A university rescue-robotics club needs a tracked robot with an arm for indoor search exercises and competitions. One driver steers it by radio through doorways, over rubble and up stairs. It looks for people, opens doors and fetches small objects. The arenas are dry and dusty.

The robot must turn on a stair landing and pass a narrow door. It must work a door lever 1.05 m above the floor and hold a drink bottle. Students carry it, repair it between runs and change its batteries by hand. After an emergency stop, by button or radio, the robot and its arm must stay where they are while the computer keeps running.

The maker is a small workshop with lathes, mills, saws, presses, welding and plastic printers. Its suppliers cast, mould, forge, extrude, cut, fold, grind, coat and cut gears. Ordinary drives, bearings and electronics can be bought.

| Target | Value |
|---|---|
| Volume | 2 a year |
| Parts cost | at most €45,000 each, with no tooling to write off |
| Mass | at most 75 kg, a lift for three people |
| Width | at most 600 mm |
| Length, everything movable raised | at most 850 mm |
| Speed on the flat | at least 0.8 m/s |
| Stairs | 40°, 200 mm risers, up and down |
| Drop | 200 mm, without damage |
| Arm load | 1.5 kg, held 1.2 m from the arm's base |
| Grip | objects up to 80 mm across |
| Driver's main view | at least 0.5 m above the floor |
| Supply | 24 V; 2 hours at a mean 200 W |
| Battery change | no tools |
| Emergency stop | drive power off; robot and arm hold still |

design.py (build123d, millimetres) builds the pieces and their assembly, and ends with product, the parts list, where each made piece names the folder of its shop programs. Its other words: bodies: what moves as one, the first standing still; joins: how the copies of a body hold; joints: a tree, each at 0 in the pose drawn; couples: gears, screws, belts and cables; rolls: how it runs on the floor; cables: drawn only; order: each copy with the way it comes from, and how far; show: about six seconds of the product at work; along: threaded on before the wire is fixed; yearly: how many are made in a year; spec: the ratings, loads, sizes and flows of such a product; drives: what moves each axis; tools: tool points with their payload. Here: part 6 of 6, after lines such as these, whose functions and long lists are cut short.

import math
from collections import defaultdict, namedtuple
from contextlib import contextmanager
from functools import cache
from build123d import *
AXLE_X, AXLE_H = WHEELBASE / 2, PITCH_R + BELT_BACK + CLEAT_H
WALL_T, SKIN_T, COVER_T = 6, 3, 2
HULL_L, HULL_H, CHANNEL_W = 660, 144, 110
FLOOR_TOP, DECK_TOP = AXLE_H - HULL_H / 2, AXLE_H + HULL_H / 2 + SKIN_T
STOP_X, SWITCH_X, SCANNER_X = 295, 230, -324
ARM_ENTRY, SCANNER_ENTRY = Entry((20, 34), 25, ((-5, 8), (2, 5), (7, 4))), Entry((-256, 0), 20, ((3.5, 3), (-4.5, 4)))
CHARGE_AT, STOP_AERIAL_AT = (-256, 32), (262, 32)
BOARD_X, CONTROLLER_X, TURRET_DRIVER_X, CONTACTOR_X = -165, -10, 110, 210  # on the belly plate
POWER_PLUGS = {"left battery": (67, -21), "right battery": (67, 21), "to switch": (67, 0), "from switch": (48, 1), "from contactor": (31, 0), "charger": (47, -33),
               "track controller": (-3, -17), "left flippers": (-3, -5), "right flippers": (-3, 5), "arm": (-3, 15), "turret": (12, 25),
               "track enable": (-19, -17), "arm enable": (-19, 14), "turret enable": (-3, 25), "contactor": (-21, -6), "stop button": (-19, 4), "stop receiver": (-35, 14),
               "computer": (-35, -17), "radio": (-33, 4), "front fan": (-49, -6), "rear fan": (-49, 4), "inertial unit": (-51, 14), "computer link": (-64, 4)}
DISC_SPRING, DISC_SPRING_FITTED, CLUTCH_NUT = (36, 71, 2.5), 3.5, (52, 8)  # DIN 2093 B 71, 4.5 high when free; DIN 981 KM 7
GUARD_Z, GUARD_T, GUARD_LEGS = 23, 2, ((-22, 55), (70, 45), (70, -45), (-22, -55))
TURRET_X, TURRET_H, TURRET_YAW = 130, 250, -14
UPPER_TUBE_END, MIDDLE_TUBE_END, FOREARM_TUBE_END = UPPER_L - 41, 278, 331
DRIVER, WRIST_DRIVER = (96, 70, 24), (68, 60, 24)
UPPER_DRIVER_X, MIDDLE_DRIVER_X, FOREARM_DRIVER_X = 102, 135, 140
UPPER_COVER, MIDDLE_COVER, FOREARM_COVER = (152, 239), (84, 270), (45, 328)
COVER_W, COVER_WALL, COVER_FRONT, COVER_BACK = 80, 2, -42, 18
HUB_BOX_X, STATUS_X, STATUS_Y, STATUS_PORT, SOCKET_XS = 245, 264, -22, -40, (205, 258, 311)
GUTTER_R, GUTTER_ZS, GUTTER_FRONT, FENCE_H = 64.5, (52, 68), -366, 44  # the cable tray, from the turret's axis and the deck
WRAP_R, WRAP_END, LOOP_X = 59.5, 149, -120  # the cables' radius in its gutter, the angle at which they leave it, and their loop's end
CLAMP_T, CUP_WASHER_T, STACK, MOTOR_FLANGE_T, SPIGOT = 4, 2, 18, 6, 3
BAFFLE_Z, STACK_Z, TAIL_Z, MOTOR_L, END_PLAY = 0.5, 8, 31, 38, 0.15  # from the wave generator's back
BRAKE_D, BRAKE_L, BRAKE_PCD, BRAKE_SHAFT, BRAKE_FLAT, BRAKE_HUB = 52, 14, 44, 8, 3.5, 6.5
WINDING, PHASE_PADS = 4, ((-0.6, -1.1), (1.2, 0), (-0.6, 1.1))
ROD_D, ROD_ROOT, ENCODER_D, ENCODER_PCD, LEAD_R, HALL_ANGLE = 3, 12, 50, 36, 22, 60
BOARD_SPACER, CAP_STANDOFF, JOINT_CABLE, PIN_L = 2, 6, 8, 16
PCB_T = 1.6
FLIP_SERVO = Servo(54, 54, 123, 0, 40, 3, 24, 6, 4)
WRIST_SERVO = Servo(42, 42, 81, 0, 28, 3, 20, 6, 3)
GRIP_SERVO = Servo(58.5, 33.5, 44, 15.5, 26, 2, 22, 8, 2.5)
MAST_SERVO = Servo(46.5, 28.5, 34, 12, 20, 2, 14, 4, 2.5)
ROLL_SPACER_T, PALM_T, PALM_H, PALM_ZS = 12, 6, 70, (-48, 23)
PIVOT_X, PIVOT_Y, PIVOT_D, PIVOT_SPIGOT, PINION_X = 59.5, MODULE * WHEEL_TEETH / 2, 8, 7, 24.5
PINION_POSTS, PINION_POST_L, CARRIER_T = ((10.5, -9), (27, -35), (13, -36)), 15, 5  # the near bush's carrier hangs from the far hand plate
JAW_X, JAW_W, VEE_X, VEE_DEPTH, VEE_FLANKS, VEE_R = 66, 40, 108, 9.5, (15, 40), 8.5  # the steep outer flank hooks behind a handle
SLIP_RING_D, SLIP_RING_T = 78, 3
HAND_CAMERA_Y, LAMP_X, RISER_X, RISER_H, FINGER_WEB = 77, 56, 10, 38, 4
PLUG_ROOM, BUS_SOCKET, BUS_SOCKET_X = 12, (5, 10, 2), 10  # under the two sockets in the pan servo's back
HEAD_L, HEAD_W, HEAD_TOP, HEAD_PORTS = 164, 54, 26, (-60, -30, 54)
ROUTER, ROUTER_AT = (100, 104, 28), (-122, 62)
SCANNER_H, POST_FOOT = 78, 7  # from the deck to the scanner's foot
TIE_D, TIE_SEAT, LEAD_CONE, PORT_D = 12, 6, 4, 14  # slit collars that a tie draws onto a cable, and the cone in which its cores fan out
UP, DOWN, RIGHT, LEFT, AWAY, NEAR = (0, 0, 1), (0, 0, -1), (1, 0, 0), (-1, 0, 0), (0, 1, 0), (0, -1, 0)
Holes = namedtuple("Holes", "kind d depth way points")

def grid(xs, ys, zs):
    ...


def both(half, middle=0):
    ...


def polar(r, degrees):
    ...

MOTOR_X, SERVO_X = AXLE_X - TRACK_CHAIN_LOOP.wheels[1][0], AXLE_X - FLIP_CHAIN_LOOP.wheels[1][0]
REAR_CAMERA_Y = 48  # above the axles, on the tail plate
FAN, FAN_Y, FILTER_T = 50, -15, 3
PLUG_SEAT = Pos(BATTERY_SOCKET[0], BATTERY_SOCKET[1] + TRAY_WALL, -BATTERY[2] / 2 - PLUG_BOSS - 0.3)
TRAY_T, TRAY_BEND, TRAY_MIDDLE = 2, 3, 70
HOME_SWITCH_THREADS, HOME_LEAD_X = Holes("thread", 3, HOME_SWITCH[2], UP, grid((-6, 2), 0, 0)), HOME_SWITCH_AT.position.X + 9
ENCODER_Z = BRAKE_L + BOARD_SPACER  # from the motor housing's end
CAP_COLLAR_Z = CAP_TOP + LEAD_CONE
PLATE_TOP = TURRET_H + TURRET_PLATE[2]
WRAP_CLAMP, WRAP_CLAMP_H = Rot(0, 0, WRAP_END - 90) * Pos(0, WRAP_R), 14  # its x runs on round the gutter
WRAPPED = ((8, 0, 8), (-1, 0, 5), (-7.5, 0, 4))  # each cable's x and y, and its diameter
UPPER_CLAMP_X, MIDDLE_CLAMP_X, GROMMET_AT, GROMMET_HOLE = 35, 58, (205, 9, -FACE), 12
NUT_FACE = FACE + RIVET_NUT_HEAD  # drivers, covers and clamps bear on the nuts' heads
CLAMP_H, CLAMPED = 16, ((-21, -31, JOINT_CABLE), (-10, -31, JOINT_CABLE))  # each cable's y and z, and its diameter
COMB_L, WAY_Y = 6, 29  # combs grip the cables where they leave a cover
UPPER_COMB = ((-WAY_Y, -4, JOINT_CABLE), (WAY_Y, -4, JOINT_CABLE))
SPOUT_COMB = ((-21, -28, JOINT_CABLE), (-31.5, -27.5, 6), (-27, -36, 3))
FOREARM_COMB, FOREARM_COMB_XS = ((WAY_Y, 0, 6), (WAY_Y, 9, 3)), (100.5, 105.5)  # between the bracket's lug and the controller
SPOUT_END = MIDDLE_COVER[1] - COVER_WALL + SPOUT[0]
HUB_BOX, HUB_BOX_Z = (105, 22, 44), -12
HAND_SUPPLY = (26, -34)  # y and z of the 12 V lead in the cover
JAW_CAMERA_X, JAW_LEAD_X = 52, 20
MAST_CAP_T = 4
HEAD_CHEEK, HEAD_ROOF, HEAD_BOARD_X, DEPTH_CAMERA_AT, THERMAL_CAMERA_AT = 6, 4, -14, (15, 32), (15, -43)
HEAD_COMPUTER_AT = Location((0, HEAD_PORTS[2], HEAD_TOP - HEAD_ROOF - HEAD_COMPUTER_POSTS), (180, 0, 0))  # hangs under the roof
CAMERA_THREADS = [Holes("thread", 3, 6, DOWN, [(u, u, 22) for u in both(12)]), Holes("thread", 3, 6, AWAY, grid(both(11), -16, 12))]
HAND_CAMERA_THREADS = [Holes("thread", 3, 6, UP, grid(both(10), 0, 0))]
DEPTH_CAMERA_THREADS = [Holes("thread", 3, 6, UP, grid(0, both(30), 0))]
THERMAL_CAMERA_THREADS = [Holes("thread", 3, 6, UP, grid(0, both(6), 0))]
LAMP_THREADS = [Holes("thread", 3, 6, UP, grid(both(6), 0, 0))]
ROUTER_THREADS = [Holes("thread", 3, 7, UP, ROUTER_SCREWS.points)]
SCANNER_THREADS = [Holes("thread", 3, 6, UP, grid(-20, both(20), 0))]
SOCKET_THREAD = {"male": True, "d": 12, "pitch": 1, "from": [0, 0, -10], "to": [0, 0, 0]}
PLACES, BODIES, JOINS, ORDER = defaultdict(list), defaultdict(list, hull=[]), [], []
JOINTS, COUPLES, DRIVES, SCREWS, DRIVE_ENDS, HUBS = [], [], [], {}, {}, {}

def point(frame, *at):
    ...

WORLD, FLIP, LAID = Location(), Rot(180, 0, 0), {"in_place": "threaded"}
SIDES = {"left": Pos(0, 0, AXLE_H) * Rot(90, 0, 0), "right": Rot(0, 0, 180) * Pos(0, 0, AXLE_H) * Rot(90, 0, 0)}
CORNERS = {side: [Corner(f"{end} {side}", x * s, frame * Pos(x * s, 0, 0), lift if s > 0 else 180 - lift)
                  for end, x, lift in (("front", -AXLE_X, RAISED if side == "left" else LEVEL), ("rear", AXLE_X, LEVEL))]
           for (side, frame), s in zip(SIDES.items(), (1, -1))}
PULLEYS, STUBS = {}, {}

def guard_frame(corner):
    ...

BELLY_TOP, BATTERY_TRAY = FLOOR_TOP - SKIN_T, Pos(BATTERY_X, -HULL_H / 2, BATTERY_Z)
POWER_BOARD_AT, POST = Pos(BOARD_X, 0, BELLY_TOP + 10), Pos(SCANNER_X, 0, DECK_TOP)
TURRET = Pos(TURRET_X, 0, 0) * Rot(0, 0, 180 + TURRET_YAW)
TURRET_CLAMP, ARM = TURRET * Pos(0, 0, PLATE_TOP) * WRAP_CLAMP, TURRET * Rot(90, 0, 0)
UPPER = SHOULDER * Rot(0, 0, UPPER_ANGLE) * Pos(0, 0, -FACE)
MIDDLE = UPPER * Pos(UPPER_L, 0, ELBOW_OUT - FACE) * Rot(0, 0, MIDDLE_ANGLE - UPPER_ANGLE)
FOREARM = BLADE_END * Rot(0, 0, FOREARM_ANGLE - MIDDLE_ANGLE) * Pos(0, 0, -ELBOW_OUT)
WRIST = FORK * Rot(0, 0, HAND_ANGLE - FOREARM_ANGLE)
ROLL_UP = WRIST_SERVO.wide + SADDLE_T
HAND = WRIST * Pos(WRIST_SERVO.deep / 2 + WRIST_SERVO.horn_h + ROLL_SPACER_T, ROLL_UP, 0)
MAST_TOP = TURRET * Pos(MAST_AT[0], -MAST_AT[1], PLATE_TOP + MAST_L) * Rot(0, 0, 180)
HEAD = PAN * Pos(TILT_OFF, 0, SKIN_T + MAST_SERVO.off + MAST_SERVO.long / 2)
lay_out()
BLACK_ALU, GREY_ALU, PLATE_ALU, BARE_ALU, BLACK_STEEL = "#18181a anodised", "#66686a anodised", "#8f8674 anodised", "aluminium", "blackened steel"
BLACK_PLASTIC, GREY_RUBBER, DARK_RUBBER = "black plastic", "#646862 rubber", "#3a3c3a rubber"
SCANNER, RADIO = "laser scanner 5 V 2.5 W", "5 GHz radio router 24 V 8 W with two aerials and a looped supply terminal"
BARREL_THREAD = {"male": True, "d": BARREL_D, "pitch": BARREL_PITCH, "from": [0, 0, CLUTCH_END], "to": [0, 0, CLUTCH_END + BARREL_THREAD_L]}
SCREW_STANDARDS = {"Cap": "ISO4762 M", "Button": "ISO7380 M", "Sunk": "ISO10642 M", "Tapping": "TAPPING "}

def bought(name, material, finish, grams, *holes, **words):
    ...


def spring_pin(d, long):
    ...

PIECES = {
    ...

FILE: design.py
    "Drive camera": bought("wide-angle camera 5 V 1 W", "aluminium", BLACK_ALU, 45, *CAMERA_THREADS),
    "Hand camera": bought("close-range depth camera 5 V 2 W", "aluminium", "#3a3a3c paint", 60, *HAND_CAMERA_THREADS),
    "Depth camera": bought("stereo depth camera 5 V 3 W", "aluminium", BLACK_ALU, 90, *DEPTH_CAMERA_THREADS),
    "Thermal camera": bought("thermal camera 5 V 1 W", "aluminium", BLACK_ALU, 40, *THERMAL_CAMERA_THREADS),
    "Lamp": bought("white LED lamp 12 V 2 W", "aluminium", "#b8d4e6 paint", 18, *LAMP_THREADS),
    "Scanner base": bought(SCANNER, "aluminium", "#c4c2b4 paint", 110, *SCANNER_THREADS),
    "Scanner window": bought(SCANNER, "pc", BLACK_PLASTIC, 50),
    "Inertial unit": bought("inertial measuring module 5 V 0.3 W", "FR4", "#2f9a6a paint", 10),
    "Router": bought(RADIO, "aluminium", "#6e7068 paint", 190, *ROUTER_THREADS),
    "Router lid": bought(RADIO, "abs", "white plastic", 20),
    "Aerial": bought(RADIO, "abs", "#2a1616 plastic", 12),
    "Network switch": bought("Ethernet switch with a server for three USB cameras, 5 V 4 W", "abs", "white plastic", 70),
    "Sensor socket": bought("panel socket M12 with cap, 5 poles", "pa6", BLACK_PLASTIC, 8, threads=[SOCKET_THREAD]),
    "Socket nut": bought("thin panel nut M12x1, hexagon 14, 2 thick, brass", "brass", "nickel", 1.1, threads=[{**SOCKET_THREAD, "male": False, "from": [0, 0, 0], "to": [0, 0, 2]}]),
    "Clutch lining": bought("friction lining for a torque limiter, 70 x 41 x 2, dry", "phenolic laminate", "#5a4632 plastic", 9),
    "Clutch bush": bought("sintered bronze bush 35 x 41 x 8", "sintered bronze", "bronze", 19),
    "Clutch spring": bought("disc spring DIN 2093 B, 71 x 36 x 2.5, free height 4.5, 5 kN at 3.5", "spring steel", BLACK_STEEL, 57),
    "Clutch nut": bought("slotted round nut DIN 981 KM 7, M35 x 1.5", "steel", "steel", 62, threads=[{**BARREL_THREAD, "male": False, "from": [0, 0, 0], "to": [0, 0, CLUTCH_NUT[1]]}]),
    "Home switch": bought("flat inductive proximity switch 25 x 12 x 4.5, 5 V, range 5", "pbt", BLACK_PLASTIC, 4, HOME_SWITCH_THREADS),
    "Washer M5": {"bought": "ISO7089 M5"},
    "Washer M6": {"bought": "ISO7089 M6"},
    "Bearing shim": bought("shim ring 40 x 50 x 0.25, steel, DIN 988, picked to suit", "steel", "steel", 1.4),
    "Near pinion bush": bought("flanged plain bush 14 x 16 x 6, flange 22, plastic", "acetal", "grey plastic", 0.7),
    "Far pinion bush": bought("flanged plain bush 8 x 10 x 4, flange 15, plastic", "acetal", "grey plastic", 0.3),
    "Carrier post": bought("hexagon standoff M3 x 15, female-female, 5.5 across flats, steel", "steel", "zinc steel", 2.3, Holes("thread", 3, PINION_POST_L, UP, [(0, 0, 0)])),
    "Servo spacer": bought("aluminium round spacer M2.5 x 12, plain, outside 5", "aluminium", BARE_ALU, 0.45),
    "Stop aerial": bought("screw-mount aerial 868 MHz, 20 x 36, stud M12x1, for the stop receiver", "abs", BLACK_PLASTIC, 18, threads=[SOCKET_THREAD]),
    "Spring pin 6x14": spring_pin(6, 14),
    "Spring pin 6x24": spring_pin(6, 24),
    **{name: {"bought": f"{SCREW_STANDARDS[form]}{d}x{long}", **({"finish": "zinc steel"} if d >= 6 else {})} for name, (form, d, long) in SCREWS.items()}}

def cable(d, finish, *runs, slack=False):
    """Each run is a body, a frame and corners in it. The corners are rounded: to four diameters, or fully where the cable hangs slack."""
    corners = [(body, Vector(point(frame, *at))) for body, frame, *points in runs for at in points]
    legs = [b - a for (_, a), (_, b) in zip(corners, corners[1:])]
    bends = [0, *(math.tan(math.radians(a.get_angle(b)) / 2) for a, b in zip(legs, legs[1:])), 0]
    stations = [(*corners[0], legs[0])]
    for k, (body, corner) in enumerate(corners[1:-1], 1):
        room = min(legs[j].length / max(bends[j] + bends[j + 1], 0.01) for j in (k - 1, k))
        cut = bends[k] * (room if slack else min(room, 4 * d))
        stations += [(body, corner + leg.normalized() * cut * side, leg) for side, leg in ((-1, legs[k - 1]), (1, legs[k]))]
    stations.append((*corners[-1], legs[-1]))
    kept = stations[:1] + [here for before, here in zip(stations, stations[1:-1]) if min((here[1] - other[1]).length for other in (before, stations[-1])) > d / 2] + stations[-1:]
    return {"d": d, "finish": finish, "through": [[body, [round(v, 2) for v in at], [round(v, 3) for v in leg.normalized()]] for body, at, leg in kept]}


def inside(d, finish, *points):
    return cable(d, finish, ("hull", WORLD, *points))


def from_board(plug, height, pole=(0, 0)):
    x, y, z = point(POWER_BOARD_AT * Pos(pole), *POWER_PLUGS[plug], PCB_T)
    return (x, y, z), (x, y, height)


def to_battery(side, pole, height):
    """From the wall's window into the back of a pack's plug."""
    plug = SIDES[side] * BATTERY_TRAY * PLUG_SEAT
    return point(plug, pole, 0, -height), point(plug, pole, 0, -6)


def from_home(side, end, far):
    """From the back of a flipper's home switch through the chain guard."""
    return [point(guard_frame(CORNERS[side][end]), HOME_LEAD_X, 0, GUARD_Z + GUARD_T - out) for out in (0, far)]


def wound(k, height):
    """The runs of one of the three cables to the turret, which are laced one above the other: up through the deck, round the loop and the gutter, and up through the clamp."""
    (x, y), (off, d), seat, above = ARM_ENTRY.at, ARM_ENTRY.cables[k], WRAPPED[k][0], (0, 6.5, 11)[k]
    low, high, bend = DECK_TOP + 28 + above, DECK_TOP + GUTTER_ZS[0] + 4 + above, 3.3 * d
    loop = [*grid(x + off, y, (height, DECK_TOP + 2, low)), (LOOP_X, y, low), (LOOP_X, -y, low), (x - 6, -y, high), (TURRET_X - 84, 0, high)]
    angles = [WRAP_END + 15 * n for n in range(12, 1, -1)] + [WRAP_END - math.degrees((seat - 0.59 * bend) / WRAP_R)]
    return (("hull", WORLD, *loop), ("turret", TURRET, *((*polar(WRAP_R + 0.4, angle), high) for angle in angles)),
            ("turret", TURRET_CLAMP, *grid(seat, 0, (high + 0.59 * bend - PLATE_TOP, WRAP_CLAMP_H))))


def into_drive(joint, above=70):
    return *DRIVE_ENDS[joint], *grid(0, 0, (above, CAP_COLLAR_Z + TIE_SEAT, ENCODER_Z + PCB_T))


def along(seat, *xs):
    """A straight run through a seat of a comb or clamp."""
    return grid(xs, *seat[:2])


BLACK, RED, BLUE, GREY, LILAC = "black rubber", "#a02020 rubber", "#3458a8 rubber", "#8c9094 rubber", "#8088c0 rubber"
PLUG_TOP, TRACK_PLUG_X, TURRET_PLUG_X = BELLY_TOP + 19, CONTROLLER_X - 52.5, TURRET_DRIVER_X - 52.5
UPPER_PORT, MIDDLE_PORT, WRIST_PORT = UPPER_DRIVER_X + DRIVER[0] / 2, MIDDLE_DRIVER_X + DRIVER[0] / 2, FOREARM_DRIVER_X + WRIST_DRIVER[0] / 2 + 9

SWITCH_END, COMPUTER_TOP, SERVO_TOP = HUB_BOX_X + HUB_BOX[0] / 2, FLOOR_TOP + TRAY_MIDDLE + 58.5, AXLE_H + FLIP_SERVO.wide / 2
SWITCH_FOOT, STUD_TOP, FAN_FACE, CAMERA_X, CAMERA_FOOT = DECK_TOP - 30, BELLY_TOP + 54, HULL_L / 2 - FILTER_T - 15, HULL_L / 2 - 11, AXLE_H + REAR_CAMERA_Y - 16
ROUTER_FRONT, STATOR_X, WINDING_END = ROUTER_AT[0] + ROUTER[0] / 2, (WRIST_SERVO.deep + SLIP_RING_T) / 2, STACK_Z + STACK + WINDING - MOTOR_L
TILT_SOCKET_Y, TILT_SOCKET_ZS = BUS_SOCKET[2] - MAST_SERVO.deep / 2, both(BUS_SOCKET_X, -MAST_SERVO.off)
INERTIAL_LEAD_X, SCANNER_LEAD_X = (SCANNER_ENTRY.at[0] + x for x, _ in SCANNER_ENTRY.cables)

# Supply rails, joined on the power board.
# Battery rail, 24 V: two packs of 12 Ah (two wires of 6 mm2 each) -> main switch, a 50 A breaker -> a terminal on the board -> contactor and switched rail (single cores of 10 mm2).
#   A full pack has 29.4 V. Leads from deck and bays are plugged at the board, under the hatch; the turret's cable has a loop that lets the belly plate down by 150.
#   Charge socket -> fuse 10 A -> battery rail (2 x 1.5 mm2); it charges both packs in place with the robot off.
# Switched rail, 24 V, fuse 7.5 A: computer, two fans, stop receiver, a 5 V converter (72 V at most) for watchdog and inertial unit, and the radio lead (2 x 0.75 mm2) -> router.
# Stop circuit: stop button and stop receiver lie in series with the contactor's coil, which the watchdog switches, and with its auxiliary contact.
#   A coaxial lead joins the receiver to its aerial on the deck.
# Safe rail, 24 V, 2 A, from that contact: the safe-torque-off inputs and the brake supplies of the track controller and the three joint drivers. No motor can feed it,
#   so a stop or a loss of supply takes away all torque and closes the six spring brakes, downhill too. The watchdog reads it.
# Drive rail, 24 V, from the contactor, with a surge diode:
#   fuse 30 A -> track controller (two wires of 4 mm2), set to draw no more -> each track motor with its encoder and brake (3 x 2.5 mm2 and screened signal cores);
#   two fuses of 20 A -> the front and then the rear flipper servo of a side (2 x 2.5 mm2); each servo feeds and reads its home switch (5 V, three cores);
#   fuse 20 A -> hull joint driver -> turret joint, and the umbilical -> upper joint driver -> middle joint driver (2 x 2.5 mm2, and a pair for the safe rail).
# Upper joint driver -> shoulder and elbow; middle joint driver -> second elbow. A joint's cable (3 x 1 mm2, a brake pair, and screened cores for encoder and Hall sensors)
#   ends in two keyed plugs on its encoder board, which passes them on to windings, brake and Hall sensors.
# Wrist controller, 24 V 10 A from the middle joint driver's fused outlet: three wrist servos in a chain; 5 V for status board, network switch and sensor sockets;
#   12 V 5 A by a lead of its own (2 x 0.75 mm2) -> slip ring. From the last wrist servo only the bus goes on to the ring.
#   The network switch serves the forearm, hand and jaw cameras.
# Slip ring: 12 V and ground on two ways each and the bus for gripper servo and lamp; 5 V, ground and a data pair each for hand and jaw cameras; one screen.
# Computer: two drive cameras and laser scanner (5 V, USB); I2C -> watchdog and inertial unit; CAN -> track controller -> hull joint driver; RS-485 -> flipper servos;
#   network lead -> router -> upper joint driver and on up the arm.
# Mast cable, network and 24 V from the router's looped terminal -> head board -> head computer, which reads the head's two cameras (5 V, USB)
#   and commands the tilt and pan servos (12 V). A stop leaves these running, so that the driver can still look round.
# Leads end on the faces of boards and bought units; only the plugs of drivers and packs are drawn
CABLES = [
    inside(5, RED, *from_board("left battery", 58, (0, 3.6)), (-65, -22, 128), *to_battery("left", 3.6, 60)),
    inside(5, BLACK, *from_board("left battery", 44, (0, -3.6)), (-67, -29, 148), *to_battery("left", -3.6, 21)),
    inside(5, RED, *from_board("right battery", 60, (0, -3.6)), (-78, 17, 121), *to_battery("right", -3.6, 54)),
    inside(5, BLACK, *from_board("right battery", 68, (0, 3.6)), (-75, 23, 125), *to_battery("right", 3.6, 46)),
    inside(6, RED, *from_board("to switch", 62), (-39, -12, 59), (9, -20, 63), (82, -21, 90), (99, -11, 96), (127, -15, 102), (166, -8, 110), *grid(SWITCH_X, -14, (137, SWITCH_FOOT))),
    inside(6, RED, *from_board("from switch", 60, (0, 3.2)), (-47, 9, 64), (15, 11, 68), (64, 13, 71), (104, 9, 82), (155, 8, 100), (198, 7, 123), *grid(SWITCH_X, 14, (132, SWITCH_FOOT))),
    inside(6, RED, *from_board("from switch", 58, (0, -3.2)), (-84, -4, 67), (47, -6, 70), (107, 2, 74), (128, 6, 75), (184, 13, 104), *grid(CONTACTOR_X, 10, (102, STUD_TOP))),
    inside(6, RED, *from_board("from contactor", 58), (-95, -8, 72), (-47, -11, 69), (70, -11, 78), (132, -11, 90), (175, -10, 98), *grid(CONTACTOR_X, -10, (113, STUD_TOP))),
    inside(9, BLACK, (25, DRIVER[1] / 2, 49), (25, 37, 49), *grid(MOTOR_X, 140, (49, AXLE_H - 22))),
    inside(9, BLACK, (-MOTOR_X, -DRIVER[1] / 2, 49), *grid(-MOTOR_X, -140, (49, AXLE_H - 22))),
    cable(JOINT_CABLE, BLACK, ("hull", WORLD, *grid(TURRET_PLUG_X, 0, (PLUG_TOP, 98)), (97, 34, 79), (187, 37, 54), (171, -35, 53)), into_drive("turret", 72)),  # a service loop
    inside(8, BLACK, *from_board("turret", 65), (-90, 32, 71), *grid(TURRET_PLUG_X, 26, (75, PLUG_TOP))),
    inside(7, BLACK, *from_board("left flippers", 58), (-131, 4, 142), (-51, -20, 154), (-47, -66, 159), (-83, -68, 167), *grid(-135, -100, (164, SERVO_TOP))),
    inside(7, BLACK, *from_board("right flippers", 122), (-126, 5, 157), (-93, 2, 162), (-98, 66, 154), *grid(-135, 100, (174, SERVO_TOP))),
    *(inside(7, BLACK, (-150, y, SERVO_TOP), (-150, y, 168), (150, y, 168), (150, y, SERVO_TOP)) for y in both(145)),
    inside(4.5, RED, *from_board("track controller", 54, (3.6, 0)), (-109, -38, 63), *grid(TRACK_PLUG_X, -19, (64, PLUG_TOP))),
    inside(4.5, BLACK, *from_board("track controller", 70, (-3.6, 0)), (-87, -31, 75), *grid(TRACK_PLUG_X, -27, (56, PLUG_TOP))),
    cable(8, GREY, ("hull", WORLD, *from_board("arm", 132), (-146, 26, 142)), *wound(0, 150), ("turret", TURRET, (-49, 35, 339), (-141, 117, 296), (-219, 82, 300)),
          ("upper arm", UPPER, *along(CLAMPED[0], -23, UPPER_CLAMP_X - 4, UPPER_DRIVER_X - 57)), slack=True),
    cable(5, BLUE, ("hull", WORLD, (-84, -66, 150), (-84, -9, 150), (-26, 6, 134)), *wound(1, 122),
          ("turret", TURRET, (-44, 30, 313), (-18, -11, 291), (-10, -44, 407), (-28, -75, 415), (ROUTER_FRONT, -75, 415)), slack=True),
    cable(4, BLACK, ("hull", WORLD, *from_board("radio", 178), (-110, 41, 171), (12, 11, 156)), *wound(2, 146),
          ("turret", TURRET, (-55, 26, 280), (-36, -3, 298), (-45, -29, 297), (-37, -35, 339), (-39, -60, 415), (ROUTER_FRONT, -60, 415)), slack=True),
    inside(5, BLACK, *from_board("computer", 64), (-167, -27, 52), (-150, -33, 56), *grid(-92, (-47, -66), 62)),
    inside(4, BLACK, *from_board("contactor", 60), (-123, -11, 125), (33, -13, 139), (90, -9, 112), (124, -8, 96), (162, 1, 75), *grid((183, CONTACTOR_X - 19), 0, 60)),
    inside(4, BLACK, *from_board("stop button", 58), (-166, 4, 160), (-70, -1, 167), (42, -1, 136), (132, -8, 109), (169, -2, 109), *grid(STOP_X, 3, (127, DECK_TOP - 42))),
    inside(4, BLACK, *from_board("stop receiver", 58), (-172, 25, 52), (-149, 32, 55), (74, 44, 59), *grid(92, (67, 76), 66)),
    inside(3, BLACK, *grid(*STOP_AERIAL_AT, (DECK_TOP - 10, 158)), (244, 32, 162), (178, 36, 155), (130, 39, 150), (98, 47, 147), *grid(97, (70, 76), 145)),
    inside(3, BLACK, *from_board("track enable", 76), (-140, -20, 75), (-95, -10, 66), *grid(TRACK_PLUG_X, -11, (56, PLUG_TOP))),
    inside(3, BLACK, *from_board("front fan", 80), (-270, 0, 80), (-FAN_FACE, 0, 80)),
    inside(3, BLACK, *from_board("rear fan", 61), (-170, 21, 81), (-79, 11, 59), (150, 27, 58), (187, 34, 47), (243, 18, 52), (269, 10, 62), *grid((306, FAN_FACE), 0, 80)),
    inside(3, GREY, *from_board("computer link", 58), (-149, -15, 130), *grid(-99, (-49, -66), 142)),
    inside(3, GREY, (-82, -66, 88), (-82, -54, 88), (-75, 10, 87), *grid(TRACK_PLUG_X, 19, (51, PLUG_TOP))),
    inside(3, GREY, *grid(TRACK_PLUG_X, 11, (PLUG_TOP, 58)), (4, -7, 60), *grid(TURRET_PLUG_X, -27, (60, PLUG_TOP))),
    *(inside(3, GREY, (*start, z), (*start, high), (*end, high), (*end, SERVO_TOP))
      for start, z, high, end in (((-92, -110), COMPUTER_TOP, 172, (-130, -110)), ((-84, -120), COMPUTER_TOP, 172, (130, -120)), ((-130, 120), SERVO_TOP, 170, (130, 120)))),
    inside(3, GREY, *grid(-122, -85, (SERVO_TOP, 157)), (-109, -57, 165), (-97, -59, 148), (-90, -31, 152), (-109, 43, 156), (-117, 79, 153), *grid(-122, 84, (138, SERVO_TOP))),
    inside(2.5, GREY, *from_home("left", 0, 8), (-167, -17, 127), (-115, -33, 142), (-97, -49, 136), (-106, -61, 137), (-121, -61, 142), *grid(-128, -68, (137, SERVO_TOP))),
    inside(2.5, GREY, *from_home("left", 1, 9), (162, -15, 132), (148, -35, 140), (112, -38, 150), (99, -45, 157), (99, -80, 157), *grid(122, -96, (152, SERVO_TOP))),
    inside(2.5, GREY, *from_home("right", 0, 10), (-170, 14, 140), (-100, 22, 150), (-88, 42, 154), (-88, 80, 154), *grid(-122, 96, (152, SERVO_TOP))),
    inside(2.5, GREY, *from_home("right", 1, 6), (163, 4, 129), (154, 33, 141), (90, 29, 137), (99, 47, 139), (103, 62, 134), (120, 60, 143), *grid(128, 68, (137, SERVO_TOP))),
    inside(3, BLACK, *grid(-99, (-66, -47), 148), (-174, -18, 144), (-285, -4, 129), *grid(-CAMERA_X, 0, (127, CAMERA_FOOT))),
    inside(3, BLACK, *grid(-80, (-66, -46), 138), (66, -18, 132), (129, 10, 115), (196, 2, 120), (249, -2, 124), *grid(CAMERA_X, 0, (128, CAMERA_FOOT))),
    inside(4, BLACK, (-96, -66, 154), (-96, -38, 154), (-222, -11, 145), *grid(SCANNER_LEAD_X, 0, (149, 205)), (-242, -37, 247), (-275, -29, 276), (SCANNER_X + 26, -16, 276)),
    inside(3, BLACK, *from_board("inertial unit", 138), *grid(INERTIAL_LEAD_X, 0, (149, 205)), (-240, 8, 241), (-236, 8, 274), (-258, 8, 274), (-258, 8, DECK_TOP + SCANNER_H + PCB_T)),
    inside(2.5, RED, *from_board("charger", 52, (2.5, 0)), (-186, -21, 49), (-196, -6, 63), (-239, -4, 172), *grid(CHARGE_AT[0] + 2, CHARGE_AT[1], (159, DECK_TOP - 10))),
    inside(2.5, BLACK, *from_board("charger", 50, (-2.5, 0)), (-160, -35, 50), (-197, -22, 54), (-243, 18, 146), (-249, 1, 170), *grid(CHARGE_AT[0] - 2, CHARGE_AT[1], (159, DECK_TOP - 10))),
    cable(6, BLUE, ("turret", ARM, (-140, 415, ROUTER_AT[1] + ROUTER[1] / 2), (-140, 415, 145), (-165, 330, 150), (-215, 325, 55), (-275, 315, 35), (-225, 262, 5)),
          ("upper arm", UPPER, (-70, -2, -4), (0, 6, -4), (100, 9, 8), *grid(*GROMMET_AT[:2], (8, -17.5, -36)), (UPPER_PORT, 9, -36)), slack=True),
    cable(JOINT_CABLE, BLACK, ("upper arm", UPPER, *along(CLAMPED[1], UPPER_DRIVER_X - 57, UPPER_CLAMP_X - 4, -26)), ("turret", ARM, (-184, 299, -34), (-144, 289, 169)), into_drive("shoulder")),
    cable(JOINT_CABLE, BLACK,
          ("upper arm", UPPER, (UPPER_PORT, WAY_Y, -31), (178, WAY_Y, -31), *along(UPPER_COMB[1], 214, UPPER_COVER[1], 262), (315, 35, 45), (330, 15, 130)), into_drive("elbow")),
    cable(8, BLACK, ("upper arm", UPPER, (UPPER_PORT, -WAY_Y, -31), (180, -WAY_Y, -31), *along(UPPER_COMB[0], 214, UPPER_COVER[1] - COMB_L, UPPER_COVER[1], 262), (320, -64, -32)),
          ("middle link", MIDDLE, (-70, 45, -10), (-112, -18, -12), (-20, -34, -28), *along(CLAMPED[0], 25, MIDDLE_DRIVER_X - 57)), slack=True),
    cable(JOINT_CABLE, LILAC, ("middle link", MIDDLE, *along(SPOUT_COMB[0], MIDDLE_PORT, SPOUT_END, 332), (356, 8, -16)),
          ("forearm", FOREARM, (-50, -30, -56), (-96, -12, -35), (-54, -26, 50), (-46, -30, 130)), into_drive("second elbow"), slack=True),
    cable(6, BLACK, ("middle link", MIDDLE, *along(SPOUT_COMB[1], MIDDLE_PORT, SPOUT_END, 330), (371, -5, -12)),
          ("forearm", FOREARM, (-52, 8, -47), (-85, 85, -10), (-15, 135, 0), (48, 92, 0), *along(FOREARM_COMB[0], 69, *FOREARM_COMB_XS, 135), (135, WAY_Y, -NUT_FACE)), slack=True),
    cable(3, GREY, ("middle link", MIDDLE, *along(SPOUT_COMB[2], MIDDLE_PORT, SPOUT_END, 326), (366, -2, -20)),
          ("forearm", FOREARM, (-42, 20, -56), (-36, 78, -20), (12, 102, 0), (48, 70, 8), *along(FOREARM_COMB[1], 66, *FOREARM_COMB_XS, 160), (200, 26, -22), (221, 26, -22), (221, COVER_W / 2, -22)), slack=True),
    cable(3, BLACK, ("forearm", FOREARM, (WRIST_PORT, 20, -32), (225, 20, -27), (225, COVER_W / 2, -26))),
    *(cable(1.2, finish, ("forearm", FOREARM, (WRIST_PORT, STATUS_Y + 4 + y, -24), (STATUS_X + STATUS_PORT, STATUS_Y + y, -24), (STATUS_X + STATUS_PORT, STATUS_Y + y, COVER_FRONT - 2)))
      for y, finish in ((2, RED), (0, GREY), (-2, BLACK))),
    *(cable(2.5, BLACK, ("forearm", FOREARM, (WRIST_PORT, y, z), (x, y, z), (x, 10 - COVER_W / 2, -28))) for x, y, z in zip(SOCKET_XS, (-19, -14, -10), (-28, -30, -34))),
    cable(5, BLACK, ("forearm", FOREARM, (WRIST_PORT, 12, -30), (FOREARM_COVER[1] + 14, 12, -30), (FOREARM_TUBE_END + 28, 12, -WRIST_SERVO.wide / 2))),
    cable(3, BLACK, ("forearm", FOREARM, (SWITCH_END, 54, -6), (330, 56, -4), (345, 75, 0), (FOREARM_TUBE_END + WRIST_SERVO.deep / 2 + RISER_X - 12, 75, 0))),
    # Three loops bridge forearm roll and wrist, and wrap round the fork at the ends of both ranges
    cable(4, BLACK, ("forearm", FOREARM, (SWITCH_END, 48, -24), (370, 48, -36)), ("fork", FOREARM, (375, 70, -115), (435, 60, -180)),
          ("wrist", WRIST, (25, 70, -160), *grid(STATOR_X, ROLL_UP, (-85, -SLIP_RING_D / 2))), slack=True),
    cable(4, BLACK, ("forearm", FOREARM, *along(HAND_SUPPLY, WRIST_PORT, FOREARM_COVER[1], 345), (372, 42, -42)), ("fork", FOREARM, (376, 64, -116), (435, 54, -180)),
          ("wrist", WRIST, (25, 64, -160), *grid(STATOR_X, ROLL_UP - 6, (-85, -math.sqrt((SLIP_RING_D / 2) ** 2 - 6 ** 2)))), slack=True),
    cable(4, BLACK, ("forearm", FOREARM, (365, -WRIST_SERVO.wide / 2, -5), (366, -52, 0)), ("fork", FOREARM, (385, -52, 75), (440, -56, 85), (468, -78, 20), (507, -64, -25)),
          ("wrist", WRIST, (0, -WRIST_SERVO.wide / 2, -25)), slack=True),
    cable(3, BLACK, ("wrist", WRIST, (-WRIST_SERVO.wide / 2, 0, 10), (-56, 0, 10), (-58, ROLL_UP, 10), (-WRIST_SERVO.deep / 2, ROLL_UP, 10))),
    cable(3, BLACK, ("wrist", WRIST, (10, ROLL_UP + WRIST_SERVO.wide / 2, 0), (10, 97, 0), *grid(STATOR_X, (97, ROLL_UP + SLIP_RING_D / 2), 0))),
    cable(2, BLACK, ("hand", HAND, (0, -1.3, 14.7), (13, -1.3, 14.7), *grid(24, 8, (11, PALM_ZS[0] + GRIP_SERVO.deep)))),
    cable(2, BLACK, ("hand", HAND, (0, 1.3, 14.7), (13, 1.3, 14.7), (17, 25, 14), (18, HAND_CAMERA_Y - 21, 12))),
    cable(2, BLACK, ("hand", HAND, (0, 0, 17), *grid(JAW_LEAD_X, 0, (17, 42)), (JAW_CAMERA_X - 12, 0, 42))),
    cable(2, BLACK, ("hand", HAND, (PINION_X + GRIP_SERVO.wide / 2, 0, -26), (LAMP_X, 0, -26), (LAMP_X, 0, PALM_ZS[0] - SKIN_T))),
    cable(3, BLACK, ("mast pan", HEAD, *grid(0, (TILT_SOCKET_Y, -42), TILT_SOCKET_ZS[0]), (40, -42, -34)),
          ("turret", MAST_TOP, (-85, 10, 45), *grid((-70, -BUS_SOCKET_X), 0, MAST_CAP_T + 3), (-BUS_SOCKET_X, 0, MAST_CAP_T + PLUG_ROOM + BUS_SOCKET[2])), slack=True),
    cable(6, BLACK, ("turret", ARM, (ROUTER_FRONT, 415, 106), (-15, 418, 112), (-15, 458, 125), (-95, 480, 128), (-105, 548, 135)),
          ("mast tilt", HEAD, *grid(HEAD_BOARD_X, (-112, -HEAD_L / 2 - TIE_SEAT, 3 - HEAD_L / 2, HEAD_PORTS[0]), 5), (HEAD_BOARD_X, HEAD_PORTS[0], HEAD_TOP + 2)), slack=True),
    cable(2.5, BLACK, ("mast tilt", HEAD, *grid(HEAD_BOARD_X, HEAD_PORTS[1], (HEAD_TOP + 2, HEAD_TOP - HEAD_ROOF - LEAD_CONE - TIE_SEAT, -16)), (-24, -54, -18)),
          ("mast pan", HEAD, (-6, -68, -12), *grid(0, (-48, TILT_SOCKET_Y), TILT_SOCKET_ZS[1]))),
    cable(6, GREY, ("mast tilt", HEAD, *grid(HEAD_BOARD_X, HEAD_PORTS[2], (HEAD_TOP + 2, HEAD_COMPUTER_AT.position.Z)))),
    *(cable(3, BLACK, ("mast tilt", HEAD, (HEAD_BOARD_X, y, HEAD_TOP + 2 + PCB_T), (HEAD_BOARD_X, y, HEAD_TOP + 18), (x - 12, y, HEAD_TOP + 18))) for x, y in (DEPTH_CAMERA_AT, THERMAL_CAMERA_AT)),
    *(cable(1.4, RED, (body, end, *grid(x - LEAD_R, y, (WINDING_END, ENCODER_Z)))) for body, end in DRIVE_ENDS.values() for x, y in PHASE_PADS),
    *(cable(d, GREY, (body, end, *grid(*polar(LEAD_R, angle), (start, ENCODER_Z + PCB_T + 2))))
      for body, end in DRIVE_ENDS.values() for d, angle, start in ((3, HALL_ANGLE, WINDING_END), (2, -HALL_ANGLE, BRAKE_L / 2)))]

product = {
    "name": "Tracked rescue robot with arm",
    "yearly": 2,
    "pieces": PIECES,
    "bodies": dict(BODIES),
    "joins": JOINS,
    "joints": JOINTS,  # the ranges are the controller's, which narrows them wherever a link would meet another or the deck
    "couples": COUPLES,  # a tip idler also turns when its flipper swings
    "drives": DRIVES,
    "tools": [{"on": "Palm-1", "at": point(HAND, PIVOT_X + VEE_X, 0, 0), "payload_kg": 1.5}],
    "rolls": {"along": LEFT, "wheels": [[f"{side} track", PULLEYS[corner.name]] for side in SIDES for corner in CORNERS[side] if corner.x > 0], "driven_by": "left track"},
    "cables": CABLES,
    "order": ORDER,  # cleats are welded to their belts on the bench, and cables are laid as their links go on, before the ties are closed
    "show": [
        {"move": {"left track": -120, "right track": -120, "front left flipper": -45, "front right flipper": -60, "rear left flipper": -25, "rear right flipper": -25,
                  "turret": 14, "shoulder": 18, "elbow": 0, "second elbow": -12, "mast pan": -25, "gripper": 22}, "seconds": 1.5},
        {"move": {"shoulder": 30, "elbow": -62, "second elbow": 20, "wrist": 7, "mast pan": 30, "mast tilt": -15}, "seconds": 1.4},
        {"light": True, "seconds": 0.2},
        {"move": {"gripper": 3}, "seconds": 0.5},
        {"move": {"hand roll": 50, "forearm roll": 25}, "seconds": 0.8},
        {"move": {"left track": 0, "right track": 0, "front left flipper": 0, "front right flipper": 0, "rear left flipper": 0, "rear right flipper": 0, "turret": 0, "shoulder": 0,
                  "elbow": 0, "second elbow": 0, "forearm roll": 0, "wrist": 0, "hand roll": 0, "mast pan": 0, "mast tilt": 0, "gripper": 0}, "seconds": 1.8}],
    "spec": {"grams": 58000, "volts": 24, "watts": 200, "run_hours": 2},
}
